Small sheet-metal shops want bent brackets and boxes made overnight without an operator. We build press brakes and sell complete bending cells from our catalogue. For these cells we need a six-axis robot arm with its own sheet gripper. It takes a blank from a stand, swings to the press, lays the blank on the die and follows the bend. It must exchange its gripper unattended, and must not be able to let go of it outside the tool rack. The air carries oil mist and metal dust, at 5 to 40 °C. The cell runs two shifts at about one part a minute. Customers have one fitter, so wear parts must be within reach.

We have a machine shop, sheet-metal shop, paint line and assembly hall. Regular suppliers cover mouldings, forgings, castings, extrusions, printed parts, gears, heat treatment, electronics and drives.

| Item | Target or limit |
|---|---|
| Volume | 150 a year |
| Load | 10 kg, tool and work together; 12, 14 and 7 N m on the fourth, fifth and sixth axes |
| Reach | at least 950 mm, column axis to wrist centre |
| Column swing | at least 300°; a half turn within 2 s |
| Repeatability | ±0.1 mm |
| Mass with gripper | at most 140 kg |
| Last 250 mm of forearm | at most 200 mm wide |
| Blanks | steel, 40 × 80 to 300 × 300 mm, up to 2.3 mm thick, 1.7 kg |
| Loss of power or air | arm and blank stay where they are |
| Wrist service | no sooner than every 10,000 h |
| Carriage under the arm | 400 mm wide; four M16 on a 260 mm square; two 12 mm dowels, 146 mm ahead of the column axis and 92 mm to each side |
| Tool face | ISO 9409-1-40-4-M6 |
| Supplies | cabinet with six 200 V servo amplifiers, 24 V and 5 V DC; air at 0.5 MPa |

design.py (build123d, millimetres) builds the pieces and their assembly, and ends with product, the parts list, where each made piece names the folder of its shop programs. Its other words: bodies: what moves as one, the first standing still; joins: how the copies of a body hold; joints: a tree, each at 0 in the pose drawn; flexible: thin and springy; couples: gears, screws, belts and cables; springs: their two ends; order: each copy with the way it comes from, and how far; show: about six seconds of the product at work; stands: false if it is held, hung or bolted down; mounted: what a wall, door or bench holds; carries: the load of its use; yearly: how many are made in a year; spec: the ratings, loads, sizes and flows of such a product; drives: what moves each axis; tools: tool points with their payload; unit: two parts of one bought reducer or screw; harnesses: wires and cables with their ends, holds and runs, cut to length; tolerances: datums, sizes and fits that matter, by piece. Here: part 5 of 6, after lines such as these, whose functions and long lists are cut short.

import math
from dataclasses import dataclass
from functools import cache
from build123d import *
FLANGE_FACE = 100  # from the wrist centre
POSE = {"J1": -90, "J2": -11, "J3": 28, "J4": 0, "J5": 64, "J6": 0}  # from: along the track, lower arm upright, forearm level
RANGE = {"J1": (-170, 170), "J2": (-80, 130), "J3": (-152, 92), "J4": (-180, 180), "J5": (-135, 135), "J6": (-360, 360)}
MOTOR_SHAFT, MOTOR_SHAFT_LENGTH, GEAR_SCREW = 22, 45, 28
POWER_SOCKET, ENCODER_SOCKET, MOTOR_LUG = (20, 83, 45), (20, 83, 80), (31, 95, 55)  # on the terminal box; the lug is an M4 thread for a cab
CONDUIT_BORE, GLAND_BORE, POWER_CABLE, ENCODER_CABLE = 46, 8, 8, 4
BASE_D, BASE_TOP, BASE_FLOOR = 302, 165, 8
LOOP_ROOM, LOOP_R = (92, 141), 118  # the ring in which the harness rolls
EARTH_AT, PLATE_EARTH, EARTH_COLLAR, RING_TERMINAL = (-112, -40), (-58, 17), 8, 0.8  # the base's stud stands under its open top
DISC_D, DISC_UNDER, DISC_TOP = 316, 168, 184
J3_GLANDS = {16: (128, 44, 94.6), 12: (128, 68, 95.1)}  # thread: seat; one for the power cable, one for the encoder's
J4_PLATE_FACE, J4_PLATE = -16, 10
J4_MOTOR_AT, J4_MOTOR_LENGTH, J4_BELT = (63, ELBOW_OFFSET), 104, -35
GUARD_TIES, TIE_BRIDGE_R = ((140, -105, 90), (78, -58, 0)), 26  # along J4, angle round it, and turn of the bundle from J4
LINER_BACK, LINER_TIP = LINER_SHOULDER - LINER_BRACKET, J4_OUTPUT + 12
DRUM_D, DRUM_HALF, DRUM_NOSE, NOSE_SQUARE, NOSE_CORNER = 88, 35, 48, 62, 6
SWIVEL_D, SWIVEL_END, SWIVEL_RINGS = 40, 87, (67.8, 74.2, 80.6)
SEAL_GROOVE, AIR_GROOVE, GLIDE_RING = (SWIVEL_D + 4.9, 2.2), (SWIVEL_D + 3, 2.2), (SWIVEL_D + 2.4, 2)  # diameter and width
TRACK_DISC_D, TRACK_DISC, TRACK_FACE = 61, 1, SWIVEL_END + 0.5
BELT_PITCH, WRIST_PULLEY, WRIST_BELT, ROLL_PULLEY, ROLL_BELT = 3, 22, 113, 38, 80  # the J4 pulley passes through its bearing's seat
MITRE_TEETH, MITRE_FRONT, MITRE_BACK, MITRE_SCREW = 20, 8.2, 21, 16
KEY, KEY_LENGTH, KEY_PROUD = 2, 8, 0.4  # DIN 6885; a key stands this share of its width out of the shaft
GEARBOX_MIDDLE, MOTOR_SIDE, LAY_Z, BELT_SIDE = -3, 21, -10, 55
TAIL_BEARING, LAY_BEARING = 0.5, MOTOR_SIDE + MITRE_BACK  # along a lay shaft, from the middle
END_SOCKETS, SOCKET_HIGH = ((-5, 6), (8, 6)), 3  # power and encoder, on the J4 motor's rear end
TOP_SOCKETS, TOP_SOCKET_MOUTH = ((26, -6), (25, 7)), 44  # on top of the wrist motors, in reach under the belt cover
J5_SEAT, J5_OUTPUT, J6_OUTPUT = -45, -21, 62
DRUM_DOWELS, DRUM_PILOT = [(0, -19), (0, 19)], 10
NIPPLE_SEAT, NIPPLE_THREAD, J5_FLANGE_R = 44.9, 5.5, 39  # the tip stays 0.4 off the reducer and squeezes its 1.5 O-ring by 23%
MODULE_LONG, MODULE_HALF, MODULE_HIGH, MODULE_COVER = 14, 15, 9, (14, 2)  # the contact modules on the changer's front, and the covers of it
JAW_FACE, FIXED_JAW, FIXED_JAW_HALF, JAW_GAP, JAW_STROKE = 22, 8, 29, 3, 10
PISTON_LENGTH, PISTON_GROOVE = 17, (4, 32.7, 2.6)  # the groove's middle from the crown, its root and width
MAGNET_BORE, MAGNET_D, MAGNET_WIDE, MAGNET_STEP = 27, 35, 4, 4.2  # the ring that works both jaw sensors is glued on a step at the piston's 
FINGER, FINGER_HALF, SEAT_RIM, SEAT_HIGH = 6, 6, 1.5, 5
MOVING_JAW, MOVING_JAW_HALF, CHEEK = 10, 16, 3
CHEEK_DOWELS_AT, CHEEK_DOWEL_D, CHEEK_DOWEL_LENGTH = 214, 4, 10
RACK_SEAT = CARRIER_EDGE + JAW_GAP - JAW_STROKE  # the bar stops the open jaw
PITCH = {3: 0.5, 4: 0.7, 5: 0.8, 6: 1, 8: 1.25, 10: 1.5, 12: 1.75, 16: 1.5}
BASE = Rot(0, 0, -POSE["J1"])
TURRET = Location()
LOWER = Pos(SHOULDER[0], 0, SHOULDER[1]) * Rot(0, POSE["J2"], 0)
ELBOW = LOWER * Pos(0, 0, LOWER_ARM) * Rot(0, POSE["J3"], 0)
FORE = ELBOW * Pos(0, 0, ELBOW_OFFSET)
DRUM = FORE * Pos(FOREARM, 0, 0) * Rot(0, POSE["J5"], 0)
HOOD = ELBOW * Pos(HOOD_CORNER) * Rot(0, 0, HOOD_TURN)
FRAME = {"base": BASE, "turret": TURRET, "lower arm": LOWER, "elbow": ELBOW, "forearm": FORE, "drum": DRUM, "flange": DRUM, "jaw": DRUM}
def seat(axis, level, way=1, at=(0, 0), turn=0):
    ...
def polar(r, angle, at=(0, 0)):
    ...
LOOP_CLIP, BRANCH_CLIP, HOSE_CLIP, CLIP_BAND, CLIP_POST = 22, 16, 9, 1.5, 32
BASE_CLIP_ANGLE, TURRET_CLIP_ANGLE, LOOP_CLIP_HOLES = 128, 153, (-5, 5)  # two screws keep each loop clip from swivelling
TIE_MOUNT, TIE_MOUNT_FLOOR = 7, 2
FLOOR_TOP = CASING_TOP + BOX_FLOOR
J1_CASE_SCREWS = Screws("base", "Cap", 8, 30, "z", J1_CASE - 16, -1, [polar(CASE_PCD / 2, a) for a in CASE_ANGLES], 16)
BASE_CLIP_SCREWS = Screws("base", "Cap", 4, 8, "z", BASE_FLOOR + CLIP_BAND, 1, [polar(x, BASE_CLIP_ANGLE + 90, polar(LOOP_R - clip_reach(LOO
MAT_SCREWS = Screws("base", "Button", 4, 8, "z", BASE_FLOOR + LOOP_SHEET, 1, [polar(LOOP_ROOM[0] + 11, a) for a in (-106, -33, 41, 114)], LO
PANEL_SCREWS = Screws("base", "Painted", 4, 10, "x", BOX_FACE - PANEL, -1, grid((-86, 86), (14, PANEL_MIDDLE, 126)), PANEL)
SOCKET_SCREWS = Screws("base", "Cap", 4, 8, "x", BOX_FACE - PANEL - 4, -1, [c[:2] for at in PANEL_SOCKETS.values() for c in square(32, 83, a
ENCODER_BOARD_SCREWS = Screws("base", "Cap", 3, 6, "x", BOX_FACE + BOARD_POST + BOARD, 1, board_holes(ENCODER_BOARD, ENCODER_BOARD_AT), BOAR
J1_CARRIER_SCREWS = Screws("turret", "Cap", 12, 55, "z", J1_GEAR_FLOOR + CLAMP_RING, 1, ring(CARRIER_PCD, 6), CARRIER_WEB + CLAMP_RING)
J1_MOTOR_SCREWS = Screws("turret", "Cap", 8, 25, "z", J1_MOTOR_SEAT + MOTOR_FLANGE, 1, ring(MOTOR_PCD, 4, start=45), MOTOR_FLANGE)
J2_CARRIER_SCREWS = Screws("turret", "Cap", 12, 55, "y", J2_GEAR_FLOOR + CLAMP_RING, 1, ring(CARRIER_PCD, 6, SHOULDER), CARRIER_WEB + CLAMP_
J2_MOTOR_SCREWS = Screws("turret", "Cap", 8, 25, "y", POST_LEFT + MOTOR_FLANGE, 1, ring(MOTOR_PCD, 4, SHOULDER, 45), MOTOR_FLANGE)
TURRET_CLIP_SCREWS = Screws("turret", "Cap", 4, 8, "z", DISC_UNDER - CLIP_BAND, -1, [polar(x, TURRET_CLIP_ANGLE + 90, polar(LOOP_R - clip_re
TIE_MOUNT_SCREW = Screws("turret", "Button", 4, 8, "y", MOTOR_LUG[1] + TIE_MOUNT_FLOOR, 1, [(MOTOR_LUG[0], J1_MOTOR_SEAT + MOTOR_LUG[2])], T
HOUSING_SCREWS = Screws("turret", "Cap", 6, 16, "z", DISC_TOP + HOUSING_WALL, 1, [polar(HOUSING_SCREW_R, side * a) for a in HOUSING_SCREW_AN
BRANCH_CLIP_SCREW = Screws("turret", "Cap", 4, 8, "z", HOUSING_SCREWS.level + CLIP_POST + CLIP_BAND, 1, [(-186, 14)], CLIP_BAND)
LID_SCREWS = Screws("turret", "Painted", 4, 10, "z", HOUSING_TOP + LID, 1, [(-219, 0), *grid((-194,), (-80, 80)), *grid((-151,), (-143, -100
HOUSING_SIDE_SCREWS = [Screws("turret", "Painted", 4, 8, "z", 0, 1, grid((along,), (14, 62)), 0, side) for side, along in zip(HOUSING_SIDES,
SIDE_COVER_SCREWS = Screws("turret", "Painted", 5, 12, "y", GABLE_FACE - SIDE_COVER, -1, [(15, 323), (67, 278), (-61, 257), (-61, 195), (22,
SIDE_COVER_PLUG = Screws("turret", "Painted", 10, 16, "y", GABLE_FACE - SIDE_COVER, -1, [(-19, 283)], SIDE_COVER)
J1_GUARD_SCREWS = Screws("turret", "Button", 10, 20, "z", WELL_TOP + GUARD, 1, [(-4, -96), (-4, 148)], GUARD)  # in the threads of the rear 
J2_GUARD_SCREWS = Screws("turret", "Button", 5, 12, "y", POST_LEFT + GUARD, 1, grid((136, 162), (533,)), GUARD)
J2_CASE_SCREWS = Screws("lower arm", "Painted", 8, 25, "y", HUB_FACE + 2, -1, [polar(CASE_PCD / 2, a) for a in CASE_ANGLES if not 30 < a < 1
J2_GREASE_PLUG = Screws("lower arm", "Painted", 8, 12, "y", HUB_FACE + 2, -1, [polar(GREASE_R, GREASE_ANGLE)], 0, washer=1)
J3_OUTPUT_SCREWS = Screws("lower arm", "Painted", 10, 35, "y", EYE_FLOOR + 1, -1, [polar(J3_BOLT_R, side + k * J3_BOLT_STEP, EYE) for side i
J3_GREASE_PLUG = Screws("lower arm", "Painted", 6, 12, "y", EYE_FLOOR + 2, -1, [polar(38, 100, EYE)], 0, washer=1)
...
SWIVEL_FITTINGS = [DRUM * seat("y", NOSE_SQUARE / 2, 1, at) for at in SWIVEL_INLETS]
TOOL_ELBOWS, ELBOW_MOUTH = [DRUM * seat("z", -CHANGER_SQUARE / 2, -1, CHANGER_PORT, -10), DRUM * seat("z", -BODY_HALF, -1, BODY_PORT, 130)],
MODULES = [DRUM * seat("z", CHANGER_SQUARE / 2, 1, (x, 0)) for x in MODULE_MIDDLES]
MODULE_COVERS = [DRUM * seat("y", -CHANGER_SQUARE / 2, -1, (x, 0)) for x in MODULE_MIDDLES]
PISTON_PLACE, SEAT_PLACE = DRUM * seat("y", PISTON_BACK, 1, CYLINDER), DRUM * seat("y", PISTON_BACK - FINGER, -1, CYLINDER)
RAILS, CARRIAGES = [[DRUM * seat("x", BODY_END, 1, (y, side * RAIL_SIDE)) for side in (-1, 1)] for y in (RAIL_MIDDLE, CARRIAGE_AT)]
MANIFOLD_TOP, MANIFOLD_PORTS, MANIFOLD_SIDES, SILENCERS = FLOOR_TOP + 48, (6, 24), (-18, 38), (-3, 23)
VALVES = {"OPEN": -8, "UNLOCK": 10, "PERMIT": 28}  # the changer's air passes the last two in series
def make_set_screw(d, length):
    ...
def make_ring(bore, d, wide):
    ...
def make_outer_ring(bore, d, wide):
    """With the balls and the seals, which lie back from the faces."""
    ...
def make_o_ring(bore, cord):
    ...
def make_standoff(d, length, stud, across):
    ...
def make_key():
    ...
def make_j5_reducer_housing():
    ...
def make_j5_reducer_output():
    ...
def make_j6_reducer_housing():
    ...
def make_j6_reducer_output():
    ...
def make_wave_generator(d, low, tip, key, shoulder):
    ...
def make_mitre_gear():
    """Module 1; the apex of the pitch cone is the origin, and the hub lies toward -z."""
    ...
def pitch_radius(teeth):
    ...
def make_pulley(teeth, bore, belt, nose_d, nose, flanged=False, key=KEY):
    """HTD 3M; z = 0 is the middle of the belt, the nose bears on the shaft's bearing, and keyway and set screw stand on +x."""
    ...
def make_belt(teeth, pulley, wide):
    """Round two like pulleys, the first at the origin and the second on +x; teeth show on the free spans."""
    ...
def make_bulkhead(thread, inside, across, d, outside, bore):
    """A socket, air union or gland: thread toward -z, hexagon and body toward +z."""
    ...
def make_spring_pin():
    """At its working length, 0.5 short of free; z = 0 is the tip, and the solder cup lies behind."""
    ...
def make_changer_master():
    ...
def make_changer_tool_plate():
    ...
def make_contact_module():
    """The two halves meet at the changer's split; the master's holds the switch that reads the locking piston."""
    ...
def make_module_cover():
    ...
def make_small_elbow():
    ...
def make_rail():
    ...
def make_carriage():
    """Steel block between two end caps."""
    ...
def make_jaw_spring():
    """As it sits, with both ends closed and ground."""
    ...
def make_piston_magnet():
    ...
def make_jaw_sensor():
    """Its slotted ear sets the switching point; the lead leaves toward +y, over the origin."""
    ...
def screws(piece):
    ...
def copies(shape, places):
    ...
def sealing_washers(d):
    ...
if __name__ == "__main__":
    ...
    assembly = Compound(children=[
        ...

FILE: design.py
        *copies(make_mitre_gear(), MITRE_GEARS),  # Mitre gear
        *copies(make_ring(8, 10.6, 5), SMALL_BEARINGS),  # Shaft bearing inner
        *copies(make_outer_ring(10.6, 16, 5), SMALL_BEARINGS),  # Shaft bearing outer
        *copies(make_ring(8, 13, 8), TAIL_BEARINGS),  # Tail bearing inner
        *copies(make_outer_ring(13, 24, 8), TAIL_BEARINGS),  # Tail bearing outer
        *copies(make_key(), KEYS),  # Key
        *copies(make_pulley(WRIST_PULLEY, 8, 6, 10.5, BELT_SIDE - LAY_BEARING - 5, True), LAY_PULLEYS),  # Lay pulley
        *copies(make_pulley(WRIST_PULLEY, 8, 6, 10.5, PULLEY_NOSE), WRIST_PULLEYS),  # Wrist pulley
        *copies(make_belt(WRIST_BELT, WRIST_PULLEY, 6), WRIST_BELTS),  # Wrist belt
        *copies(make_set_screw(3, 3), SET_SCREWS),  # Set screw
        *copies(make_set_screw(5, 6), GEAR_SCREWS),  # Gear set screw
        J5_UNIT * make_j5_reducer_housing(),  # J5 reducer housing-1
        J5_OUTPUT_PLACE * make_j5_reducer_output(),  # J5 reducer output-1
        J5_UNIT * make_wave_generator(39, 1, RIGHT_BELT - J5_SEAT - 5, RIGHT_BELT - J5_SEAT + 1, RIGHT_BELT - J5_SEAT + PULLEY_NOSE),  # J5 wave generator-1
        DRUM * make_wrist_drum(),  # Wrist drum-1
        *copies(make_ring(0, 4, 10), [DRUM * seat("y", J5_OUTPUT - 4, 1, at) for at in DRUM_DOWELS]),  # Drum dowel
        ALONG_J5 * make_trunnion(),  # Trunnion-1
        FORK_BEARING * make_ring(40, 43.8, 7),  # Fork bearing inner-1
        FORK_BEARING * make_outer_ring(43.8, 52, 7),  # Fork bearing outer-1
        CROSS_SHAFT * make_cross_shaft(),  # Cross shaft-1
        J6_UNIT * make_j6_reducer_housing(),  # J6 reducer housing-1
        J6_UNIT * make_j6_reducer_output(),  # J6 reducer output-1
        J6_UNIT * make_wave_generator(31, -8, 8 - DRUM_NOSE, MITRE_SCREW - DRUM_NOSE, MITRE_BACK - DRUM_NOSE),  # J6 wave generator-1
        DRUM * make_swivel_block(),  # Swivel block-1
        ALONG_J6 * make_tool_flange(),  # Tool flange-1
        *copies(make_o_ring(SWIVEL_D + 2, 1.5), [ALONG_J6 * Pos(0, 0, z) for z in SWIVEL_RINGS]),  # Swivel seal
        *copies(make_ring(SWIVEL_D, *GLIDE_RING), [ALONG_J6 * Pos(0, 0, z - GLIDE_RING[1] / 2) for z in SWIVEL_RINGS]),  # Glide ring
        *copies(make_bulkhead(3, 3, 4.5, 4, 8, 1.2), SWIVEL_FITTINGS),  # Hose fitting
        *copies(make_small_elbow(), TOOL_ELBOWS),  # Hose elbow
        DRUM * seat("x", FLANGE_FACE - 6, 1, FLANGE_DOWEL) * make_ring(0, 6, 12),  # Dowel-1
        *copies(make_o_ring(3, 1), [ALONG_J6 * Pos(*at, FLANGE_FACE - PORT_SEAL_DEPTH / 2) for at in FLANGE_SEAL_SEATS[0].points]),  # Port seal
        *copies(make_o_ring(2, 1.5), [FORE * port * Pos(0, 0, (J5_FLANGE_R - PORT_SEAL_DEPTH + NIPPLE_SEAT - NIPPLE_THREAD) / 2) for port in J5_PORTS]),  # Grease seal
        DRUM * seat("x", TRACK_FACE) * make_track_disc(),  # Track disc-1
        DRUM * make_brush_block(),  # Brush block-1
        *copies(make_spring_pin(), [DRUM * seat("x", TRACK_FACE, -1, at) for at in BRUSH_PINS]),  # Spring pin
        DRUM * make_changer_master(),  # Changer master-1
        DRUM * make_changer_tool_plate(),  # Changer tool plate-1
        *copies(make_contact_module(), MODULES),  # Contact module
        *copies(make_module_cover(), MODULE_COVERS),  # Module cover
        DRUM * make_gripper_adapter(),  # Gripper adapter-1
        DRUM * make_gripper_body(),  # Gripper body-1
        PISTON_PLACE * make_piston(),  # Piston-1
        PISTON_PLACE * Pos(0, 0, PISTON_LENGTH - PISTON_GROOVE[0]) * make_o_ring(32, 2),  # Piston seal-1
        PISTON_PLACE * Pos(0, 0, MAGNET_STEP - MAGNET_WIDE) * make_piston_magnet(),  # Piston magnet-1
        SEAT_PLACE * make_spring_seat(),  # Spring seat-1
        SEAT_PLACE * Pos(0, 0, SEAT_RIM) * make_jaw_spring(),  # Jaw spring-1
        DRUM * make_spring_cap(),  # Spring cap-1
        *copies(make_rail(), RAILS),  # Jaw rail
        *copies(make_carriage(), CARRIAGES),  # Jaw carriage
        DRUM * make_drive_finger(),  # Drive finger-1
        DRUM * make_jaw_carrier(),  # Jaw carrier-1
        DRUM * make_jaw_root(),  # Jaw root-1
        *copies(make_ring(0, CHEEK_DOWEL_D, CHEEK_DOWEL_LENGTH), [DRUM * p * Pos(0, 0, CHEEK - CHEEK_DOWEL_LENGTH) for holes in CHEEK_DOWELS for p in holes.places]),  # Cheek dowel
        *copies(make_jaw_cheek(), [DRUM * Pos(0, 0, z) for z in (MOVING_JAW_HALF, -MOVING_JAW_HALF - CHEEK)]),  # Jaw cheek
        DRUM * seat("z", -MOVING_JAW_HALF, 1, CHEEK_SPACER) * make_standoff(4, 2 * MOVING_JAW_HALF, 0, 7),  # Cheek spacer-1
        DRUM * make_moving_jaw(),  # Moving jaw-1
        DRUM * make_fixed_jaw(),  # Fixed jaw-1

        *copies(make_standoff(4, JAW_FACE - RACK_SEAT, 6, 7), [DRUM * seat("y", JAW_FACE, -1, at, 30) for at in RACK_SCREWS.points]),  # Rack post
        DRUM * make_rack_bar(),  # Rack bar-1
        *copies(make_ring(0, CHANGER_DOWELS.d, CHANGER_DOWELS.length), CHANGER_DOWELS.places()),  # Adapter dowel
        *copies(make_ring(0, FIXED_JAW_DOWELS.d, FIXED_JAW_DOWELS.length), FIXED_JAW_DOWELS.places()),  # Gripper dowel
        *copies(make_jaw_sensor(), JAW_SENSOR_PLACES),  # Jaw sensor
        *sealing_washers(4),  # Sealing washer M4
        *sealing_washers(6),  # Sealing washer M6
        *sealing_washers(8),  # Sealing washer M8
        *sealing_washers(10),  # Sealing washer M10
        *screws("Bright screw M4x10"),  # Bright screw M4x10
        *screws("Button screw M3x6"),  # Button screw M3x6
        *screws("Button screw M3x10"),  # Button screw M3x10
        *screws("Button screw M3x16"),  # Button screw M3x16
        *screws("Button screw M4x8"),  # Button screw M4x8
        *screws("Button screw M4x12"),  # Button screw M4x12
        *screws("Button screw M4x16"),  # Button screw M4x16
        *screws("Button screw M5x12"),  # Button screw M5x12
        *screws("Button screw M5x16"),  # Button screw M5x16
        *screws("Button screw M10x20"),  # Button screw M10x20
        *screws("Cap screw M3x6"),  # Cap screw M3x6
        *screws("Cap screw M3x8"),  # Cap screw M3x8
        *screws("Cap screw M3x10"),  # Cap screw M3x10
        *screws("Cap screw M3x12"),  # Cap screw M3x12
        *screws("Cap screw M4x8"),  # Cap screw M4x8
        *screws("Cap screw M4x10"),  # Cap screw M4x10
        *screws("Cap screw M4x12"),  # Cap screw M4x12
        *screws("Cap screw M4x16"),  # Cap screw M4x16
        *screws("Cap screw M4x35"),  # Cap screw M4x35
        *screws("Cap screw M4x40"),  # Cap screw M4x40
        *screws("Cap screw M4x50"),  # Cap screw M4x50
        *screws("Cap screw M5x12"),  # Cap screw M5x12
        *screws("Cap screw M5x16"),  # Cap screw M5x16
        *screws("Cap screw M5x20"),  # Cap screw M5x20
        *screws("Cap screw M6x16"),  # Cap screw M6x16
        *screws("Cap screw M8x25"),  # Cap screw M8x25
        *screws("Cap screw M8x30"),  # Cap screw M8x30
        *screws("Cap screw M12x55"),  # Cap screw M12x55
        *screws("Painted screw M3x10"),  # Painted screw M3x10
        *screws("Painted screw M4x8"),  # Painted screw M4x8
        *screws("Painted screw M4x10"),  # Painted screw M4x10
        *screws("Painted screw M4x16"),  # Painted screw M4x16
        *screws("Painted screw M5x12"),  # Painted screw M5x12
        *screws("Painted screw M5x16"),  # Painted screw M5x16
        *screws("Painted screw M5x20"),  # Painted screw M5x20
        *screws("Painted screw M6x12"),  # Painted screw M6x12
        *screws("Painted screw M6x30"),  # Painted screw M6x30
        *screws("Painted screw M8x12"),  # Painted screw M8x12
        *screws("Painted screw M8x25"),  # Painted screw M8x25
        *screws("Painted screw M10x16"),  # Painted screw M10x16
        *screws("Painted screw M10x35"),  # Painted screw M10x35
    ])


# ---------------------------------------------------------------- product

ORANGE, BLACK = "#e8541c paint", "black paint"
CASTING, PLATE, SHEET, STRONG = "aluminium A356", "aluminium 6061-T6", "steel DC01", "structural steel S355"
MAIN_REDUCER = "cycloidal reducer, two-stage unit 42, 121 to 1, 412 N m"
J3_REDUCER = "cycloidal reducer, two-stage unit 20, 121 to 1, 167 N m"
J4_REDUCER = "strain wave reducer, hollow unit 25, 80 to 1, 63 N m, bore 29"
J5_REDUCER = "strain wave reducer, flat unit 17 with input shaft, 80 to 1, 22 N m"
J6_REDUCER = "strain wave reducer, high-torque unit 14 with input shaft, 80 to 1, 10 N m"
SERVO = "AC servo motor 200 V {} W, {} N m, with 24 V brake and absolute encoder"
CHANGER = "pneumatic tool changer, 10 kg, spring-locked, with one air way and two module seats, ISO 9409-1-40-4-M6"


def point(place, *at):
    return list((place * Pos(*at or (0, 0, 0))).position)


def heading(place, *way):
    return [b - a for a, b in zip(point(place), point(place, *way or (0, 0, 1)))]


def some(piece, *numbers):
    return [f"{piece}-{n}" for n in numbers]


def made(material, finish, *names):
    return {name: {"folder": name.lower().replace(" ", "_"), "material": material, "finish": finish} for name in names}


def bought(name, finish, grams, threads=(), material="steel"):
    return {"bought": name, "material": material, "finish": finish, "grams": grams, "threads": list(threads)}


def thread(male, d, pitch, start, end):
    a, b = [p if isinstance(p, tuple) else (0, 0, p) for p in (start, end)]
    return {"male": male, "d": d, "pitch": pitch, "from": a, "to": b}


def standoff(d, length, stud):
    return bought(f"hexagon standoff M{d} x {length}, {'male' if stud else 'female'}-female", "zinc steel", length * d / 14, [thread(stud > 0, d, PITCH[d], 0, -stud or 2.5 * d), thread(False, d, PITCH[d], length, length - 2.5 * d)])


def pulley(teeth, bore, belt, grams, kind="", key=KEY):
    return bought(f"timing pulley HTD 3M, {teeth} teeth, {belt} mm belt, bore {bore} H7, keyway cut to order {key} JS9 x {key * KEY_PROUD + 0.2:g} deep{kind}", "aluminium", grams, [thread(False, 3, 0.5, (pitch_radius(teeth) - 1.6, 0, 0), (bore / 2 + key * KEY_PROUD, 0, 0))], "aluminium")


def hinge(name, on, moves, place, *way):
    joint = {"name": name, "type": "hinge", "on": on, "moves": moves, "at": point(place), "axis": heading(place, *way)}
    return {**joint, "range": [end - POSE[name] for end in RANGE[name]]} if name in RANGE else joint


def put(names, frame=None, way=(0, 0, 1), travel=60):
    step = {"put": [names] if isinstance(names, str) else names}
    return step if frame is None else {**step, "from": heading(frame, *way), "travel": travel}


def drive_in(*joints):
    return [put(names, s.places[0], travel=s.length + 10) for s in joints for names in (washers(s), s.copies) if names]


def fit(name, place, screw, key=None, way=1):
    """The key goes in, a gear or pulley goes on its shaft along z, and its set screw follows."""
    steps = [put(name, place, (0, 0, way), 60 if way < 0 else 30), put(f"Set screw-{screw}", SET_SCREWS[screw - 1], travel=15)]
    return [put(f"Key-{key}", KEYS[key - 1], travel=3), *steps] if key else steps


def bearing(name, number=1):
    return [f"{name} bearing inner-{number}", f"{name} bearing outer-{number}"]


def group(name, *steps):
    return {"group": name, "steps": list(steps)}


def geared(number, motor, gear, place, *more):
    return group(f"J{number} drive", put(motor), *more, put([gear, f"Motor seal-{number}"], place, (0, 0, -1)), put(f"Gear set screw-{number}", GEAR_SCREWS[number - 1], travel=15))


def wrist_drive(n):
    """The gearbox of J5 or J6 is built and greased on the bench."""
    shaft = LAY_SHAFTS[n - 1]
    return [group(f"wrist motor {n}", put([f"Wrist motor-{n}", f"Wrist rotor-{n}"]), *fit(f"Mitre gear-{n}", MITRE_GEARS[n - 1], n)),
            group(f"lay shaft {n}", put(f"Lay shaft-{n}"), *fit(f"Mitre gear-{n + 2}", MITRE_GEARS[n + 1], n + 2, 2 * n - 1, -1), put(bearing("Shaft", n), shaft, UP, 30)),
            group(f"gearbox {n}", put(f"Wrist gearbox-{n}"), put(f"@lay shaft {n}", shaft, DOWN, 70), put(bearing("Tail", n), shaft, DOWN, 20), *fit(f"Lay pulley-{n}", shaft, n + 6, 2 * n), put(f"@wrist motor {n}", FORE, BACK, 40),
                  put(WRIST_MOTOR_SCREWS.copies[2 * n - 2:2 * n], FORE, BACK, 22), put(some("Gearbox plug", 2 * n - 1, 2 * n), shaft, UP, 20))]


def lead(names, frame, *moves):
    return {**put(names), "path": [heading(frame, *move) for move in moves]}


GEAR_THREAD = [thread(False, 5, 0.8, (0, 18, -GEAR_SCREW), (0, MOTOR_SHAFT / 2, -GEAR_SCREW))]
LUG_THREAD = [thread(False, 4, PITCH[4], MOTOR_LUG, (MOTOR_LUG[0], MOTOR_LUG[1] - 8, MOTOR_LUG[2]))]
AHEAD, BACK, LEFT, RIGHT, UP, DOWN = (1, 0, 0), (-1, 0, 0), (0, 1, 0), (0, -1, 0), (0, 0, 1), (0, 0, -1)

BODIES = {
    "base": ["Base-1"],
    "turret": ["Turret-1", "Cable housing-1", "Clip post-1", "Branch clip-1", "Housing lid-1", "Side cover-1", "J1 motor guard-1", "J2 motor guard-1", "Main motor-1", "Shoulder motor-1", *some("Main reducer carrier", 1, 2), *some("Pilot seal", 1, 2), *some("Motor seal", 1, 2), "Plug nut-1", "Conduit cuff-1", "Loop clip-2", "Tie mount-1",
               *some("Shoulder buffer", 1, 2), *some("Clamp ring", 1, 2), *some("Reducer dowel", 1, 2, 3, 4), *some("Grease plug", 2, 3)],
    "lower arm": ["Lower arm-1", "Conduit saddle-1", *some("Clamp plate", 1, 2), "Main reducer case-2", "Case seal-2", "J3 reducer output-1", "Output seal-1", "Stop pin-2", "Stop buffer-2", "Conduit cuff-3", *some("Reducer dowel", 5, 6)],
    "elbow": ["Elbow casing-1", "Rear cap-1", "Spout-1", "J3 reducer case-1", "Pilot seal-3", "Motor seal-3", "Conduit cuff-2", *some("Hood nut", 1, 2), "J4 motor slide-1", "Wrist socket-1", "Main motor-2", "Signal socket-2", "Booted plug-1", "Air elbow-1", "Small gland-1", "Cable gland-1", "Socket nut-2", "Air inlet-2", "Inlet nut-2", "J4 motor plate-1", "J4 motor-1", "J4 belt-1", "Tube bearing outer-1",
              "J4 reducer housing-1", "Box floor-1", "Valve box-1", *some("Box post", 1, 2, 3, 4), *some("Box washer", 1, 2, 3, 4), *some("Board post", 5, 6, 7, 8), "Valve manifold-1", "Valve board-1", "Hood bracket-1", "Hood-1", "Pressure switch-1", "Hose clip-1", "Grease plug-4",
              "Tube guard-1", "Cable liner-1", "Liner bracket-1", *some("Short post", 1, 2), "Liner bush-1", "Mouth bush-1", "Encoder gland-1"],
    "forearm": ["Forearm-1", "Neck-1", "Centring ring-1", "Neck bush-1", "Wire bridge-1", *some("Bridge post", 1, 2), "Liner bush-2", "J4 reducer output-1", "Belt cover-1", "Guide plate-1", "Line cover-1", *some("Rear cover post", 1, 2), *some("Front cover post", 1, 2), *some("Hose clip", 2, 3), "Grease nipple-1",
                "Grease relief-1", *some("Grease seal", 1, 2), *some("Gearbox plug", 1, 2, 3, 4), *some("Jack screw", 1, 2),
                *some("Wrist gearbox", 1, 2), *some("Wrist motor", 1, 2), *some("Shaft bearing outer", 1, 2), *some("Tail bearing outer", 1, 2), *some("Wrist belt", 1, 2), "J5 reducer housing-1", "Fork bearing outer-1"],
    "drum": ["Wrist drum-1", *some("Drum dowel", 1, 2), "Trunnion-1", "Fork bearing inner-1", *some("Shaft bearing outer", 3, 4), "J5 reducer output-1", "J6 reducer housing-1", "Swivel block-1", "Brush block-1", *some("Spring pin", *range(1, 7)), *some("Swivel seal", 1, 2, 3), *some("Glide ring", 1, 2, 3), *some("Hose fitting", 1, 2)],
    "flange": ["Tool flange-1", "J6 reducer output-1", *some("Port seal", 1, 2), "Dowel-1", "Track disc-1", "Changer master-1", "Changer tool plate-1", "Gripper adapter-1", "Gripper body-1", "Spring cap-1", "Jaw spring-1", "Fixed jaw-1", "Rack bar-1",
               *(copy for piece in ("Contact module", "Module cover", "Hose elbow", "Adapter dowel", "Gripper dowel", "Jaw rail", "Rack post", "Jaw sensor") for copy in some(piece, 1, 2))],
    "jaw": ["Jaw carrier-1", *some("Jaw carriage", 1, 2), "Drive finger-1", "Piston-1", "Piston seal-1", "Piston magnet-1", "Spring seat-1", "Jaw root-1", *some("Cheek dowel", 1, 2, 3, 4), *some("Jaw cheek", 1, 2), "Cheek spacer-1", "Moving jaw-1"],
    "J1 rotor": ["Main rotor-1", "Main reducer input gear-1", "Gear set screw-1"],
    "J2 rotor": ["Shoulder rotor-1", "Main reducer input gear-2", "Gear set screw-2"],
    "J3 rotor": ["Main rotor-2", "J3 reducer input gear-1", "Gear set screw-3"],
    "J4 input": ["Drive tube-1", "J4 reducer input-1", "Tube bearing inner-1", "J4 tube pulley-1", "Key-7", "Set screw-11"],
    "J4 rotor": ["J4 rotor-1", "J4 motor pulley-1", "Set screw-12"],
    "J5 input": ["J5 wave generator-1", "Wrist pulley-1", "Set screw-9"],
    "J5 lay shaft": ["Lay shaft-1", "Mitre gear-3", "Lay pulley-1", "Shaft bearing inner-1", "Tail bearing inner-1", *some("Key", 1, 2), *some("Set screw", 3, 7)],
    "J5 rotor": ["Wrist rotor-1", "Mitre gear-1", "Set screw-1"],
    "J6 input": ["J6 wave generator-1", "Mitre gear-6", "Set screw-6"],
    "J6 cross shaft": ["Cross shaft-1", "Mitre gear-5", "Wrist pulley-2", *some("Shaft bearing inner", 3, 4), *some("Key", 5, 6), *some("Set screw", 5, 10)],
    "J6 lay shaft": ["Lay shaft-2", "Mitre gear-4", "Lay pulley-2", "Shaft bearing inner-2", "Tail bearing inner-2", *some("Key", 3, 4), *some("Set screw", 4, 8)],
    "J6 rotor": ["Wrist rotor-2", "Mitre gear-2", "Set screw-2"],
}

ORDER = [
    put("Base-1"),
    put("Case seal-1", BASE, UP, 100), put(["Main reducer case-1", "Main reducer carrier-1"], BASE, UP, 100), *drive_in(J1_CASE_SCREWS), put("Pilot seal-1", BASE),
    put("Loop mat-1", BASE, UP, 170), *drive_in(MAT_SCREWS), put("Loop liner-1", BASE, UP, 170), put("Dust lip-1", BASE),
    put("Earth stud-1", BASE, UP, 170), put("Stop pin-1", BASE), put("Stop buffer-1", BASE), put("Grease plug-1", GREASE_PLUGS[0], travel=20), put("Loop clip-1", BASE, UP, 170), *drive_in(BASE_CLIP_SCREWS),
    group("panel", put("Connector plate-1"), put("Earth stud-2", BASE, AHEAD, 20), put("Earth nut-2", BASE, AHEAD, 20), put([*some("Panel socket", 1, 2), "Signal socket-1", "Air inlet-1"], BASE, BACK, 30), *drive_in(SOCKET_SCREWS),
          put(["Socket nut-1", "Inlet nut-1", *some("Board post", 1, 2, 3, 4)], BASE, AHEAD, 20), put("Encoder board-1", BASE, AHEAD, 20), *drive_in(ENCODER_BOARD_SCREWS)),
    put("@panel", BASE, BACK), *drive_in(PANEL_SCREWS), put("Earth nut-1", BASE, UP, 170),
    group("turret", put("Turret-1"), put("Loop clip-2", TURRET, DOWN), put(some("Reducer dowel", 1, 2), TURRET, DOWN), put([*some("Shoulder buffer", 1, 2), *some("Reducer dowel", 3, 4)], TURRET, RIGHT),
          put("Conduit cuff-1", CUFFS[0], travel=20), *(put(f"Grease plug-{n}", GREASE_PLUGS[n - 1], travel=20) for n in (2, 3)), *drive_in(TURRET_CLIP_SCREWS)),
    put("@turret", TURRET, UP, 100), put("Clamp ring-1", TURRET, UP, 200), *drive_in(J1_CARRIER_SCREWS),
    geared(1, ["Main motor-1", "Main rotor-1"], "Main reducer input gear-1", J1_MOTOR, put("Tie mount-1", TURRET, LEFT, 20), *drive_in(TIE_MOUNT_SCREW)), lead("@J1 drive", TURRET, (0, 0, 56), (-10, 0, 0), (0, 0, 68), (-210, 0, 0)), *drive_in(J1_MOTOR_SCREWS),
    put("Pilot seal-2", TURRET, RIGHT), put(["Main reducer case-2", "Main reducer carrier-2"], TURRET, RIGHT, 160), put("Clamp ring-2", TURRET, LEFT), *drive_in(J2_CARRIER_SCREWS),
    geared(2, ["Shoulder motor-1", "Shoulder rotor-1"], "Main reducer input gear-2", J2_MOTOR), put("@J2 drive", TURRET, LEFT, 260), *drive_in(J2_MOTOR_SCREWS), put("Case seal-2", TURRET, RIGHT),
    put("Cable housing-1", TURRET, UP, 200), *drive_in(HOUSING_SCREWS, *HOUSING_SIDE_SCREWS), put("Clip post-1", TURRET, UP, 100), put("Branch clip-1", TURRET), *drive_in(BRANCH_CLIP_SCREW),
    group("saddle", put("Conduit saddle-1"), put("Conduit cuff-3", LOWER, UP, 20)),
    group("lower arm", put("Lower arm-1"), lead("@saddle", LOWER, (0, 0, 85), (0, -80, 0)), put(["Stop pin-2", *some("Reducer dowel", 5, 6)], LOWER, LEFT), put("Stop buffer-2", LOWER, LEFT), *drive_in(SADDLE_SCREWS)),
    put("@lower arm", TURRET, RIGHT, 160), *drive_in(J2_CASE_SCREWS, J2_GREASE_PLUG),
    group("J4 unit", put(["J4 reducer housing-1", "J4 reducer output-1", "J4 reducer input-1"]), put("Drive tube-1", ELBOW, BACK), *drive_in(DRIVE_TUBE_SCREWS),
          put(bearing("Tube"), ELBOW, BACK, 30), *fit("J4 tube pulley-1", TUBE_PULLEY, 11, 7)),
    group("J4 motor", put("J4 motor slide-1"), put(["J4 motor-1", "J4 rotor-1"], ELBOW, AHEAD), *drive_in(J4_MOTOR_SCREWS), *fit("J4 motor pulley-1", MOTOR_PULLEY, 12)),
    group("J4 drive", put("J4 motor plate-1"), put("Wrist socket-1", ELBOW, BACK, 20), put("@J4 motor", ELBOW, AHEAD), *drive_in(WRIST_SOCKET_SCREWS, J4_SLIDE_SCREWS)),
    geared(3, ["Main motor-2", "Main rotor-2"], "J3 reducer input gear-1", J3_MOTOR),
    group("elbow", put("Elbow casing-1"), put("Pilot seal-3", ELBOW, RIGHT), put(["J3 reducer case-1", "J3 reducer output-1"], ELBOW, RIGHT, 100), *drive_in(J3_CASE_SCREWS),
          put("@J3 drive", ELBOW, LEFT, 220), *drive_in(J3_MOTOR_SCREWS), put("Output seal-1", ELBOW, RIGHT), put(["Small gland-1", "Grease plug-4"], ELBOW, DOWN, 30), put("Encoder gland-1", ELBOW, DOWN, 30)),
    put("@elbow", ELBOW, LEFT, 100), put(some("Clamp plate", 1, 2), LOWER, RIGHT, 30), *drive_in(J3_OUTPUT_SCREWS, J3_GREASE_PLUG),
    put("@J4 drive", ELBOW, BACK, 240), *drive_in(J4_PLATE_SCREWS),  # the motor is plugged through the open nose
    put("Tube guard-1", ELBOW, AHEAD, 260), put(TUBE_GUARD_SCREWS.copies, ELBOW, AHEAD, 270),  # the harness is tied to it through the spout's window
    put("@J4 unit", ELBOW, AHEAD, 300), *drive_in(J4_CASE_SCREWS),  # the tube's bearing slides into its seat
    {"put": ["J4 belt-1"], "in_place": "wound"},  # slipped on slack, then tensioned by the motor's slide
    group("spout", put("Spout-1"), put("Conduit cuff-2", CUFFS[1], travel=20), put(["Signal socket-2", "Air elbow-1"], ELBOW, RIGHT, 40)), put("@spout", ELBOW, RIGHT), *drive_in(SPOUT_SCREWS),
    group("liner", put("Liner bracket-1"), put("Cable liner-1", ELBOW, AHEAD, 20)), put(some("Short post", 1, 2), ELBOW, BACK), put("@liner", ELBOW, BACK, 320), *drive_in(LINER_SCREWS),
    group("neck", put("Neck-1"), put("Neck bush-1", FORE, BACK, 20)), put("@neck", FORE, AHEAD), *drive_in(NECK_SCREWS),  # the liner's tip stands out of the reducer, and enters the bush in plain view
    put(["Mouth bush-1", *some("Bridge post", 1, 2)], FORE, AHEAD, 80), put("Wire bridge-1", FORE, AHEAD, 20), *drive_in(WIRE_BRIDGE_SCREWS), put("Liner bush-1", FORE, BACK, 20), put("Liner bush-2", FORE, AHEAD, 20),
    *wrist_drive(1), *wrist_drive(2),
    group("cross shaft", put("Cross shaft-1"), *fit("Mitre gear-5", MITRE_GEARS[4], 5, 5, -1)),
    group("trunnion", put("Trunnion-1"), put(bearing("Fork"), DRUM, RIGHT, 30), put(bearing("Shaft", 3), DRUM, RIGHT, 20), put(bearing("Shaft", 4), DRUM, LEFT, 20), put("@cross shaft", DRUM, RIGHT), *fit("Wrist pulley-2", WRIST_PULLEYS[1], 10, 6)),
    group("J5 unit", put(["J5 reducer housing-1", "J5 reducer output-1", "J5 wave generator-1"]), *fit("Wrist pulley-1", WRIST_PULLEYS[0], 9)),
    group("J6 unit", put(["J6 reducer housing-1", "J6 reducer output-1", "J6 wave generator-1"]), *fit("Mitre gear-6", MITRE_GEARS[5], 6)),
    group("drum", put("Wrist drum-1"), put(some("Drum dowel", 1, 2), DRUM, RIGHT, 30)),
    group("forearm", put("Forearm-1"), put("Centring ring-1", FORE, BACK, 20), put("@gearbox 2", FORE, RIGHT, 130), put("@gearbox 1", FORE, RIGHT), *drive_in(GEARBOX_SCREWS), put(some("Jack screw", 1, 2), FORE, AHEAD, 20),
          put("@drum", DRUM, AHEAD, 110), put("@J5 unit", FORE, RIGHT), *drive_in(J5_CASE_SCREWS, J5_OUTPUT_SCREWS), put("@trunnion", FORE, LEFT), *drive_in(TRUNNION_SCREWS),
          *(put(name, place, travel=20) for place, names in ((J5_NIPPLE, ("Grease seal-1", "Grease nipple-1")), (J5_RELIEF, ("Grease seal-2", "Grease relief-1"))) for name in names),
          put("@J6 unit", DRUM, AHEAD), *drive_in(J6_CASE_SCREWS, DRUM_PLUGS), {"put": some("Wrist belt", 1, 2), "in_place": "wound"}),  # slipped on slack, then each tensioned by its jack screw
    put("@forearm", FORE, AHEAD), lead(FOREARM_SCREWS.copies[:4], FORE, (24, 0, 0), (0, 0, 80)), lead(FOREARM_SCREWS.copies[4:], FORE, (24, 0, 0), (0, 0, -80)),
    group("brushes", put("Brush block-1"), put(some("Spring pin", *range(1, 7)), DRUM, AHEAD, 10)),
    group("swivel", put("Swivel block-1"), put(some("Swivel seal", 1, 2, 3), DRUM, AHEAD, 30), put(some("Glide ring", 1, 2, 3), DRUM, AHEAD, 30), put("@brushes", DRUM, LEFT, 20), *drive_in(BRUSH_SCREWS)), put("@swivel", DRUM, AHEAD),
    group("flange", put("Tool flange-1"), put("Dowel-1", DRUM, AHEAD, 20), put("Track disc-1", DRUM, BACK, 40)), put("@flange", DRUM, AHEAD), *drive_in(J6_OUTPUT_SCREWS, SWIVEL_SCREWS), put(some("Hose fitting", 1, 2), DRUM, LEFT, 20),  # the flange's cone opens the seals and centres the block
    group("side cover", put("Side cover-1"), *drive_in(SIDE_COVER_PLUG), put("Plug nut-1", TURRET, LEFT, 20)),
    put("Housing lid-1", TURRET), put("@side cover", TURRET, RIGHT), put("Rear cap-1", ELBOW, BACK), put("Belt cover-1", FORE, RIGHT), put("Guide plate-1", FORE, LEFT),
    *drive_in(LID_SCREWS, SIDE_COVER_SCREWS, CAP_SCREWS, BELT_COVER_SCREWS, GUIDE_SCREWS, GUIDE_EDGE_SCREWS),
    put("J1 motor guard-1", TURRET), put("J2 motor guard-1", TURRET, LEFT, 200), *drive_in(J1_GUARD_SCREWS, J2_GUARD_SCREWS),
    put([*some("Rear cover post", 1, 2), *some("Front cover post", 1, 2), *some("Hose clip", 1, 2, 3)], FORE, LEFT, 30), *drive_in(CASING_CLIP_SCREW, ROOT_CLIP_SCREW, GUIDE_CLIP_SCREW),
    group("box floor", put("Box floor-1"), put(["Cable gland-1", "Air inlet-2"], ELBOW, RIGHT, 30), put(["Socket nut-2", "Inlet nut-2"], ELBOW, LEFT, 20), put(some("Box post", 1, 2, 3, 4), ELBOW), *drive_in(POST_SCREWS)),
    put("@box floor", ELBOW), *drive_in(FLOOR_SCREWS), put(["Valve manifold-1", *some("Board post", 5, 6, 7, 8)], ELBOW), *drive_in(MANIFOLD_SCREWS), put("Valve board-1", ELBOW, UP, 90), *drive_in(IO_BOARD_SCREWS),
    group("hood", put("Hood-1"), put("Pressure switch-1", HOOD, BACK), *drive_in(SWITCH_SCREWS), put("Hood bracket-1", HOOD), *drive_in(HOOD_SCREWS), put(some("Hood nut", 1, 2), HOOD, DOWN, 15)), put("@hood", ELBOW, UP, 170), *drive_in(BRACKET_SCREWS),

    put("Booted plug-1", ELBOW, RIGHT, 30), put("Valve box-1", ELBOW, UP, 100), put(some("Box washer", 1, 2, 3, 4), ELBOW, UP, 10), put("Line cover-1", FORE, LEFT), *drive_in(BOX_SCREWS, LINE_COVER_SCREWS),
    put(some("Port seal", 1, 2), DRUM, AHEAD, 20), put(["Changer master-1", "Changer tool plate-1"], DRUM, AHEAD), *drive_in(CHANGER_SCREWS),
    *(put(f"{piece}-{n}", DRUM, way, 20) for piece, way in (("Contact module", UP), ("Module cover", RIGHT)) for n in (1, 2)), *drive_in(*MODULE_SCREWS, *COVER_SCREWS), put("Hose elbow-1", DRUM, DOWN, 20),
    group("adapter", put("Gripper adapter-1"), put(some("Adapter dowel", 1, 2), DRUM, AHEAD, 25)), put("@adapter", DRUM, AHEAD), *drive_in(ADAPTER_SCREWS),
    group("piston", put("Piston-1"), put("Piston magnet-1", DRUM, RIGHT, 10), put("Piston seal-1", DRUM, LEFT, 10)),
    group("cylinder", put("Gripper body-1"), put("@piston", DRUM, RIGHT), put("Drive finger-1", DRUM, AHEAD), put("Spring seat-1", DRUM, RIGHT, 40), *drive_in(PISTON_SCREW), put("Hose elbow-2", DRUM, DOWN, 20),
          put(some("Jaw sensor", 1, 2), DRUM, UP, 20), *drive_in(SENSOR_SCREWS)),
    put("@cylinder", DRUM, AHEAD), *drive_in(BODY_SCREWS), put(some("Jaw rail", 1, 2), DRUM, AHEAD, 20), *drive_in(RAIL_SCREWS), put(some("Jaw carriage", 1, 2), DRUM, LEFT),  # the carriages slide on from their arbors
    group("root", put("Jaw root-1"), put(some("Cheek dowel", 1, 2), DRUM, UP, 15), put(some("Cheek dowel", 3, 4), DRUM, DOWN, 15)),
    put("Jaw carrier-1", DRUM, AHEAD, 20), *drive_in(CARRIAGE_SCREWS), put("@root", DRUM, AHEAD, 20), *drive_in(ROOT_SCREWS),
    put("Jaw cheek-2", DRUM, DOWN, 20), put(["Moving jaw-1", "Cheek spacer-1"], DRUM, UP, 40), put("Jaw cheek-1", DRUM, UP, 20), *drive_in(*CHEEK_SCREWS),
    group("fixed jaw", put("Fixed jaw-1"), put([*some("Gripper dowel", 1, 2), *some("Rack post", 1, 2)], DRUM, RIGHT, 15)), put("@fixed jaw", DRUM, LEFT), *drive_in(FIXED_JAW_SCREWS), put("Rack bar-1", DRUM, RIGHT, 20), *drive_in(RACK_SCREWS),
    put("Jaw spring-1", DRUM, RIGHT, 40), put("Spring cap-1", DRUM, RIGHT, 30), *drive_in(SPRING_CAP_SCREWS),  # a clamp presses the cap home for its screws
]

# Supply, all from the controller's cabinet:
#   200 V three-phase PWM from six servo amplifiers, by Panel socket-1: J1 and J3 6.9 A, J2 9 A, J4 1.6 A, J5 and J6 0.9 A, each with its earth
#   protective earth, by the leading PE contact of Panel socket-1, which earths its housing, to the stud in the Base, and from there to the stud on the Connector plate
#   24 V from six brake relays, by Panel socket-1: J1 to J3 0.45 A, J4 to J6 0.3 A; the brakes hold without it
#   5 V 0.9 A and six RS-485 pairs, by Panel socket-2 and the Encoder board, whose two 3.6 V cells keep the turn counts; each cable's screen has a contact in every plug, and is earthed at that board's posts
#   24 V 0.2 A and the outputs OPEN and UNLOCK, by the Signal sockets to the Valve board; the Pressure switch has three cores of its own, and branches off in the Booted plug
#   24 V 0.1 A as PERMIT, from the cell's safety relay, only while the rack's switch sees the tool seated: it opens the first of the changer's two valves and feeds the coil of the second
#   the inputs LOCKED and TOOL from the changer, OPENED and EMPTY from the Jaw sensors, by the Track disc, the Spring pins and the Valve board; at each change both valves are tried alone, and LOCKED must stay on
#   air at 0.5 MPa, by the Air inlets to the Valve manifold, and on through the Swivel block to the changer and the gripper; springs hold both shut, and air only opens them
# The stop buttons and door switches of the cell open the cabinet's contactors, which cuts the amplifiers and the brake supply.
MOTOR_WIRES = {1: ("1 mm2", 6.9, 0.45), 2: ("1.5 mm2", 9, 0.45), 3: ("1 mm2", 6.9, 0.45), 4: ("0.25 mm2", 1.6, 0.3), 5: ("AWG24", 0.9, 0.3), 6: ("AWG24", 0.9, 0.3)}  # size, amps, brake amps
MOTORS = dict(zip(MOTOR_WIRES, zip(("Main motor-1", "Shoulder motor-1", "Main motor-2", "J4 motor-1", "Wrist motor-1", "Wrist motor-2"), (J1_MOTOR, J2_MOTOR, J3_MOTOR, J4_MOTOR, *WRIST_MOTOR_PLACES))))
COLOURS = ("brown", "blue", "white", "green", "pink", "yellow", "black", "grey", "red", "violet", "orange", "white")
TOOL_NETS = {"+24F": 0.06, "0V": 0.06, "LOCKED": 0.01, "TOOL": 0.01, "OPENED": 0.01, "EMPTY": 0.01}  # net: amps
BOARD_NETS = {"+24V": 0.2, "0V": 0.3, "UNLOCK": 0.01, "OPEN": 0.01, "LOCKED": 0.01, "TOOL": 0.01, "OPENED": 0.01, "EMPTY": 0.01, "PERMIT": 0.1}
SWITCH_NETS = {"SWITCH+": 0.04, "SWITCH-": 0.04, "PRESSURE": 0.01}
IO_CORES, TOOL_CORES = [[[net, str(pin), str(pin), COLOURS[pin - 1], amps] for pin, (net, amps) in enumerate(nets.items(), 1)] for nets in (BOARD_NETS | SWITCH_NETS, TOOL_NETS)]
WRIST_AXES = {5: "wrist", 6: "wrist"}  # their leads part at this socket, so that the J4 belt comes off under the rear cap
FIRST_AXIS = {"power": 1, "jackets": 1, "main encoders": 1, "wrist encoders": 4, "arm power": 4, "arm encoders": 3, "wrist": 5}
# The leads of J1 to J3 cross the joints as singles in closed sleeves, and have a round jacket from inside the castings to the motors.
# The Base and Arm harnesses part under the Side cover, where these pairs lie side by side: plug, y, z and the lengths of both tails
JUNCTION_X = -38
JUNCTION = {"J3 power": ("Mini-Fit 2x3", -155, 238, 105, 110), "arm power": ("Micro-Fit 2x9", -129, 238, 90, 110), "arm encoders": ("Micro-Fit 2x12", -140, 225, 95, 120),
            "arm io": ("Micro-Fit 2x6", -128, 213, 85, 130), "arm air": ("fitting", -150, 213, 110, 135)}
CONDUIT = "sleeve 39"  # smooth, soft and closed, 40 across; the cables lie loose in it


def encoder_nets(n):
    return ["+5V", "GND", f"E{n}A", f"E{n}B", "BAT", "SCREEN"]


def end(copy, by, place, at, out=UP, row=None, **more):
    return {"on": copy, "by": by, "at": point(place, *at), "out": heading(place, *out), **({"row": heading(place, *row)} if row else {}), **more}


def hold(copy, place, at=(0, 0, 0), along=UP):
    return {"by": copy, "at": point(place, *at), "along": heading(place, *along)}


def breakout(body, at, along):
    return {"body": body, "at": point(FRAME[body], *at), "along": heading(FRAME[body], *along)}


def clipped(copy, place, d):
    return hold(copy, place, (0, 0, d / 2 + CLIP_BAND), AHEAD)


def run(start, length, stop, frame=None, *points, cover=None):
    via = [start, length, *(point(frame, *p) for p in points), stop]
    return {"via": via, "cover": cover} if cover else via


def hose(start, stop, d, colour="black"):
    return {"kind": f"{colour} PU hose {d}x{4 if d == 6 else 2.5}", "d": d, "from": start, "to": stop}


def junction_ends(out, other):
    return {name: {"body": "turret", "by": by, "at": [JUNCTION_X, y, z], "out": list(out), "row": list(LEFT), "mates": f"{other}.{name}", "after": "@spout"} for name, (by, y, z, *_) in JUNCTION.items()}


def motor_ends(n):
    """Only the plugs behind the J3 gland and the J4 liner go on after threading."""
    copy, place = MOTORS[n]
    if n <= 3:
        angled = {"exit": heading(place, *LEFT)} if n == 3 else {}
        return {f"{name}{n}": end(copy, by, place, at, BACK, fitted_in_place=n == 3, after="@spout", **angled) for name, by, at in zip("me", ("M17 6", "M12 8"), (POWER_SOCKET, ENCODER_SOCKET))}
    sockets, mouth, row, after = (END_SOCKETS, J4_MOTOR_LENGTH + SOCKET_HIGH, AHEAD, J4_PLATE_SCREWS.copies[-1]) if n == 4 else (TOP_SOCKETS, TOP_SOCKET_MOUTH, LEFT, FOREARM_SCREWS.copies[-1])
    return {f"{name}{n}": end(copy, by, place, (*at, mouth), UP, row, fitted_in_place=n > 4, keyed=f"marked J{n}", after=after) for name, by, at in zip("me", ("Micro-Fit 2x3", "JST GH 6"), sockets)}


def contact(plug, n, pin, skip=0):
    """Each axis has six contacts in a plug that several share; at the wrist socket the encoders' follow those of both motors."""
    return pin + 6 * (n - FIRST_AXIS.get(plug, n)) + skip * (plug == "wrist")


def motor_cores(n):
    size, amps, brake = MOTOR_WIRES[n]
    return enumerate((("U", size, "red", amps), ("V", size, "white", amps), ("W", size, "black", amps), ("PE", size, "green-yellow", 0), ("BRAKE+", "0.25 mm2", "yellow", brake), ("BRAKE-", "0.25 mm2", "blue", brake)), 1)


def motor_wires(n, source, target):
    return [[f"J{n} {net}", *(f"{plug}.{contact(plug, n, pin)}" for plug in (source, target)), f"{gauge} flex {colour}", load] for pin, (net, gauge, colour, load) in motor_cores(n)]


def motor_cable(n, source, target):
    """Up to the elbow, a jacket keeps the fine leads of J4 to J6 from chafing between the heavy ones."""
    cores = [[f"J{n} {net}", *(str(contact(plug, n, pin)) for plug in (source, target)), colour, load] for pin, (net, _, colour, load) in motor_cores(n)]
    return {"kind": "6x0.25 robot cable 300 V", "d": 4.6, "from": source, "to": target, "cores": cores}


def motor_tail(n, source):
    cores = [[f"J{n} {net}", str(contact(source, n, pin)), str(pin), f"{colour} {gauge}", load] for pin, (net, gauge, colour, load) in motor_cores(n)]
    return {"kind": f"6x{MOTOR_WIRES[n][0].split()[0]} PUR robot cable 600 V", "d": 9 if n == 2 else POWER_CABLE, "from": source, "to": f"m{n}", "cores": cores}


def encoder_cable(n, source, target):
    cores = zip(encoder_nets(n), ("red", "black", "blue", "white", "orange", "grey"), (0.15, 0.15, 0.02, 0.02, 0.001, 0))  # the last is the screen's drain wire
    kind, d = ("6x0.08 screened twisted-pair torsion robot cable", 3.2) if source == "wrist" else ("6x0.14 screened twisted-pair robot cable", 4)
    return {"kind": kind, "d": d, "from": source, "to": target, "cores": [[net, *(str(contact(plug, n, pin, 12)) for plug in (source, target)), colour, amps] for pin, (net, colour, amps) in enumerate(cores, 1)]}


def io_cables(source, target):
    """UNLOCK and PERMIT run in different cables."""
    return [{"kind": "6x0.14 robot cable", "d": 4.2, "from": source, "to": target, "cores": cores} for cores in (IO_CORES[:6], IO_CORES[6:])]


def tied(copy, place, high, **more):
    return {"tie": copy, "at": point(place, 0, 0, high), "along": heading(place, *AHEAD), **more}


def coil(net):
    return end("Valve manifold-1", "lead", ELBOW, (22, VALVES[net], MANIFOLD_TOP), UP, LEFT)


def module_lead(n, at, out):
    """The cores are soldered to the contacts, and potted."""
    return end(f"Contact module-{n}", "mould", MODULES[n - 1], (*at, MODULE_HIGH / 2), out)


LOOP_LOW, LOOP_HIGH, LOOP_BEND = BASE_FLOOR + LOOP_CLIP / 2 + CLIP_BAND, DISC_UNDER - LOOP_CLIP / 2 - CLIP_BAND, -10
LOOP_RISE, LOOP_TRACK = (LOOP_HIGH - LOOP_LOW) / 2, LOOP_ROOM[1] - 14
J1_LOOP = [*((*polar(LOOP_TRACK, a), LOOP_LOW) for a in range(BASE_CLIP_ANGLE - 20, LOOP_BEND, -20)),
           *((*polar(LOOP_TRACK, LOOP_BEND - math.degrees(out / LOOP_TRACK)), z) for out, z in (polar(LOOP_RISE, a, (0, LOOP_LOW + LOOP_RISE)) for a in range(-90, 91, 30))),
           *((*polar(LOOP_TRACK, a), LOOP_HIGH) for a in range(LOOP_BEND + 20, TURRET_CLIP_ANGLE + POSE["J1"] - 10, 20))]
LOWER_CONDUIT = [(91, -145, 357), (128, -145, 405), (139, -145, 457), (135, -143, 515)]
UPPER_CONDUIT = [(36, -146, -138), (4, -168, -114), (-8, -194, -72), (4, -214, -26), (34, -223, 24), (74, -219, 72), (108, -197, 110)]
PORT_Z = FLOOR_TOP + 12

HARNESSES = [
    {"name": "Base", "after": "Grease plug-1",  # the loop is laid and clipped while the base is open and the turret hangs over it
     "ends": {"power": end("Connector plate-1", "heavy-duty 42", PANEL_PLACES["power"], (0, 0, -12), DOWN, LEFT, drawn="Panel socket-1", amps=10),
              "jackets": {"by": "strip", **breakout("turret", (-172, -6, 231.5), LEFT)},
              "main encoders": {"board": "Encoder board-1", "ref": "J2", "keyed": "marked J1 to J3"}, "wrist encoders": {"board": "Encoder board-1", "ref": "J3", "keyed": "marked J4 to J6"},
              "io": end("Connector plate-1", "M12 12", PANEL_PLACES["io"], (0, 0, -10), DOWN, drawn="Signal socket-1"),
              "air": end("Air inlet-1", "fitting", PANEL_PLACES["air"], (0, 0, -14), DOWN),
              **motor_ends(1), **motor_ends(2), **junction_ends(BACK, "Arm")},
     "holds": {"box": breakout("base", (-136, 34, 24), (0.75, 0.66, 0)),
               "base clip": clipped("Loop clip-1", LOOP_CLIPS[0], LOOP_CLIP), "turret clip": clipped("Loop clip-2", LOOP_CLIPS[1], LOOP_CLIP),
               "housing": breakout("turret", (-122, -12, 205), (-0.1, -0.5, 0.85)), "branch clip": clipped("Branch clip-1", BRANCH_CLIP_PLACE, BRANCH_CLIP),
               "motors": breakout("turret", (-122, 82, 240), (0.9, 0.4, 0)), "gable": breakout("turret", (-120, -96, 232), (0.35, -0.94, 0)),
               "well": tied("Tie mount-1", TIE_MOUNT_PLACE, TIE_MOUNT + 6.5)},
     "runs": [run("power", 225, "box", BASE, (-190, -54, 88), (-150, -44, 80), (-150, -20, 40), (-158, 8, 26), cover="braid"),  # the plate folds down for the cells
              *(run(plug, 185, "box", BASE, (-196, y, 66), (-160, y, 94), (-146, 8 + y / 2, 66), (-156, 16, 40)) for plug, y in (("main encoders", -10), ("wrist encoders", 12))),
              run("io", 165, "box", BASE, (-206, -36, 16), (-176, -24, 14)), run("air", 160, "box", BASE, (-208, 4, 22), (-186, -14, 24), (-166, 2, 16)),
              run("box", 90, "base clip", cover="braid"),
              run("base clip", 686, "turret clip", BASE, *J1_LOOP, cover="sleeve"),
              run("turret clip", 89, "housing", TURRET, (-117, 14, 168), cover="braid"),
              run("housing", 85, "jackets", TURRET, (-138, -36, 230), (-162, -30, 233), cover="sleeve"), run("jackets", 20, "branch clip"), run("branch clip", 95, "motors", TURRET, (-160, 56, 234)),
              run("motors", 95, "m1"), run("motors", 125, "e1", TURRET, (-72, 96, 250)),
              run("motors", 175, "well", TURRET, (-70, 108, 238), (0, 109, 236)), run("well", 165, "m2", TURRET, (52, 90, 330)), run("well", 170, "e2", TURRET, (56, 104, 335)),
              run("housing", 98, "gable", TURRET, (-126, -55, 233), cover="braid"), *(run("gable", tail, pair, cover="braid" if pair == "J3 power" else None) for pair, (*_, tail, _) in JUNCTION.items())],
     "wires": [wire for n, plug in enumerate(("jackets", "jackets", "J3 power"), 1) for wire in motor_wires(n, "power", plug)],
     "cables": [*(encoder_cable(n, "main encoders" if n <= 3 else "wrist encoders", f"e{n}" if n <= 2 else "arm encoders") for n in MOTORS),
                *(motor_tail(n, "jackets") for n in (1, 2)), *(motor_cable(n, "power", "arm power") for n in (4, 5, 6)), *io_cables("io", "arm io"), hose("air", "arm air", 6)]},
    *({"name": name, "after": after, "ends": {"panel": source, "stud": end("Earth stud-1", "ring M5", EARTH_STUD, (0, 0, EARTH_COLLAR + layer * RING_TERMINAL), way, UP, after="@panel")},
       "runs": [run("panel", length, "stud", BASE, *points)], "wires": [["PE", "panel.1", "stud.1", "2.5 mm2 flex green-yellow"]]} for layer, (name, after, source, way, length, points) in enumerate((  # both reach the plate when it is folded down
        ("Frame earth", SOCKET_SCREWS.copies[-1], end("Panel socket-1", "ferrule", PANEL_PLACES["power"], (0, 29, -12), DOWN), (-1, 0, 0), 200, [(-206, -60, 46), (-190, -70, 80), (-172, -64, 60), (-174, -44, 26)]),
        ("Plate earth", "Earth stud-2", end("Earth stud-2", "ring M5", PLATE_STUD, (0, 0, EARTH_COLLAR), (0.94, 0.34, 0), UP), (-0.6, -0.8, 0), 200, [(-222, -36, 32), (-200, -56, 20), (-176, -72, 16), (-150, -72, 40)])))),
    {"name": "Arm", "after": "@elbow",  # laid before the J4 drive and the Spout shut the casing
     "ends": {"user io": end("Spout-1", "M12 12", USER_SOCKET_PLACE, (0, 0, -10), DOWN, drawn="Signal socket-2", fitted_in_place=True),
              "user air": end("Air elbow-1", "fitting", USER_AIR_PLACE, (0, 0, -10), DOWN),
              "wrist": end("J4 motor plate-1", "Micro-Fit 2x12", WRIST_SOCKET_PLACE, (0, 0, -J4_PLATE - 2), DOWN, AHEAD, drawn="Wrist socket-1", fitted_in_place=True),
              "jacket": {"by": "strip", **breakout("elbow", (*J3_GLANDS[16][:2], 122), DOWN)}, **motor_ends(3), **motor_ends(4), **junction_ends(AHEAD, "Base")},
     "holds": {"turret mouth": hold("Conduit cuff-1", CUFFS[0]), "saddle": hold("Conduit cuff-3", CUFFS[2]), "spout mouth": hold("Conduit cuff-2", CUFFS[1]),
               "spout": breakout("elbow", (156, -100, 155), LEFT), **{name: tied("Tube guard-1", ELBOW * place, TIE_BRIDGE_R + r, after=TUBE_GUARD_SCREWS.copies[-1]) for name, place, r in zip(("casing", "guard"), TIE_BRIDGES, (8.5, 5.6))},
               "J3 gland": hold("Small gland-1", J3_GLAND, (0, 0, 6)), "encoder gland": hold("Encoder gland-1", ENCODER_GLAND, (0, 0, 6))},
     "runs": [*(run(pair, tail, "turret mouth", cover="braid" if pair == "J3 power" else None) for pair, (*_, tail) in JUNCTION.items()),
              run("turret mouth", 305, "saddle", TURRET, *LOWER_CONDUIT, cover=CONDUIT), run("saddle", 415, "spout mouth", ELBOW, *UPPER_CONDUIT, cover=CONDUIT),
              run("spout mouth", 80, "spout", cover="braid"), run("spout", 145, "user io", ELBOW, (132, -68, 177)), run("spout", 125, "user air", ELBOW, (156, -74, 178)), run("spout", 105, "casing", ELBOW, (153, -50, 140), cover="braid"),
              run("casing", 85, "jacket", ELBOW, (136, 18, 128), (132, 34, 146), cover="sleeve"), run("jacket", 33, "J3 gland"), run("J3 gland", 136, "m3", ELBOW, (146, 45, 34)),
              run("casing", 110, "encoder gland", ELBOW, (138, 44, 130)), run("encoder gland", 115, "e3", ELBOW, (134, 76, 30)),
              run("casing", 105, "m4", ELBOW, (132, 40, 142)), run("casing", 120, "e4", ELBOW, (134, 48, 142)),
              run("casing", 80, "guard", ELBOW, (120, 18, 120), cover="braid"), run("guard", 100, "wrist", cover="braid")],
     "wires": motor_wires(3, "J3 power", "jacket"),
     "cables": [motor_tail(3, "jacket"), *(encoder_cable(n, "arm encoders", WRIST_AXES.get(n, f"e{n}")) for n in (3, 4, 5, 6)),
                *(motor_cable(n, "arm power", WRIST_AXES.get(n, f"m{n}")) for n in (4, 5, 6)), *io_cables("arm io", "user io"), hose("arm air", "user air", 6)]},
    {"name": "Wrist", "after": "Liner bush-2",  # in the liner the wires lie loose in grease, so that each twists by itself
     "ends": {"wrist": end("Wrist socket-1", "Micro-Fit 2x12", WRIST_SOCKET_PLACE, (0, 0, 3), UP, AHEAD), **motor_ends(5), **motor_ends(6)},
     "holds": {name: hold(f"Liner bush-{n}", LINER_BUSHES[n - 1], (0, 0, -1.5)) for n, name in enumerate(("liner", "neck"), 1)},
     "runs": [run("wrist", 85, "liner", FORE, (-68, 14, -20)), run("liner", 382, "neck", FORE, (100, 0, 0), (LINER_TIP, 0, 0)),
              *(run("neck", length, plug, cover="sleeve" if plug.startswith("m") else None) for plug, length in (("m5", 75), ("e5", 70), ("m6", 65), ("e6", 75)))],
     "wires": [wire for n in WRIST_AXES for wire in motor_wires(n, "wrist", f"m{n}")],
     "cables": [encoder_cable(n, "wrist", f"e{n}") for n in WRIST_AXES]},
    {"name": "Encoder tail", "after": "Encoder board-1",
     "ends": {"socket": end("Connector plate-1", "heavy-duty 42", PANEL_PLACES["encoder"], (0, 0, -12), DOWN, LEFT, drawn="Panel socket-2", amps=10, keyed="coding pins"), "board": {"board": "Encoder board-1", "ref": "J1"}},
     "runs": [run("socket", 100, "board", BASE, (-208, 36, 72), cover="twisted")],
     "wires": [["+5V", "socket.1", "board.1", "AWG22 red", 0.9], ["GND", "socket.2", "board.2", "AWG22 black", 0.9], ["SCREEN", "socket.15", "board.15", "AWG24 grey", 0],
               *([f"E{n}{line}", f"socket.{2 * n + k}", f"board.{2 * n + k}", f"AWG24 {colour}", 0.02] for n in MOTORS for k, line, colour in ((1, "A", "blue"), (2, "B", "white")))]},
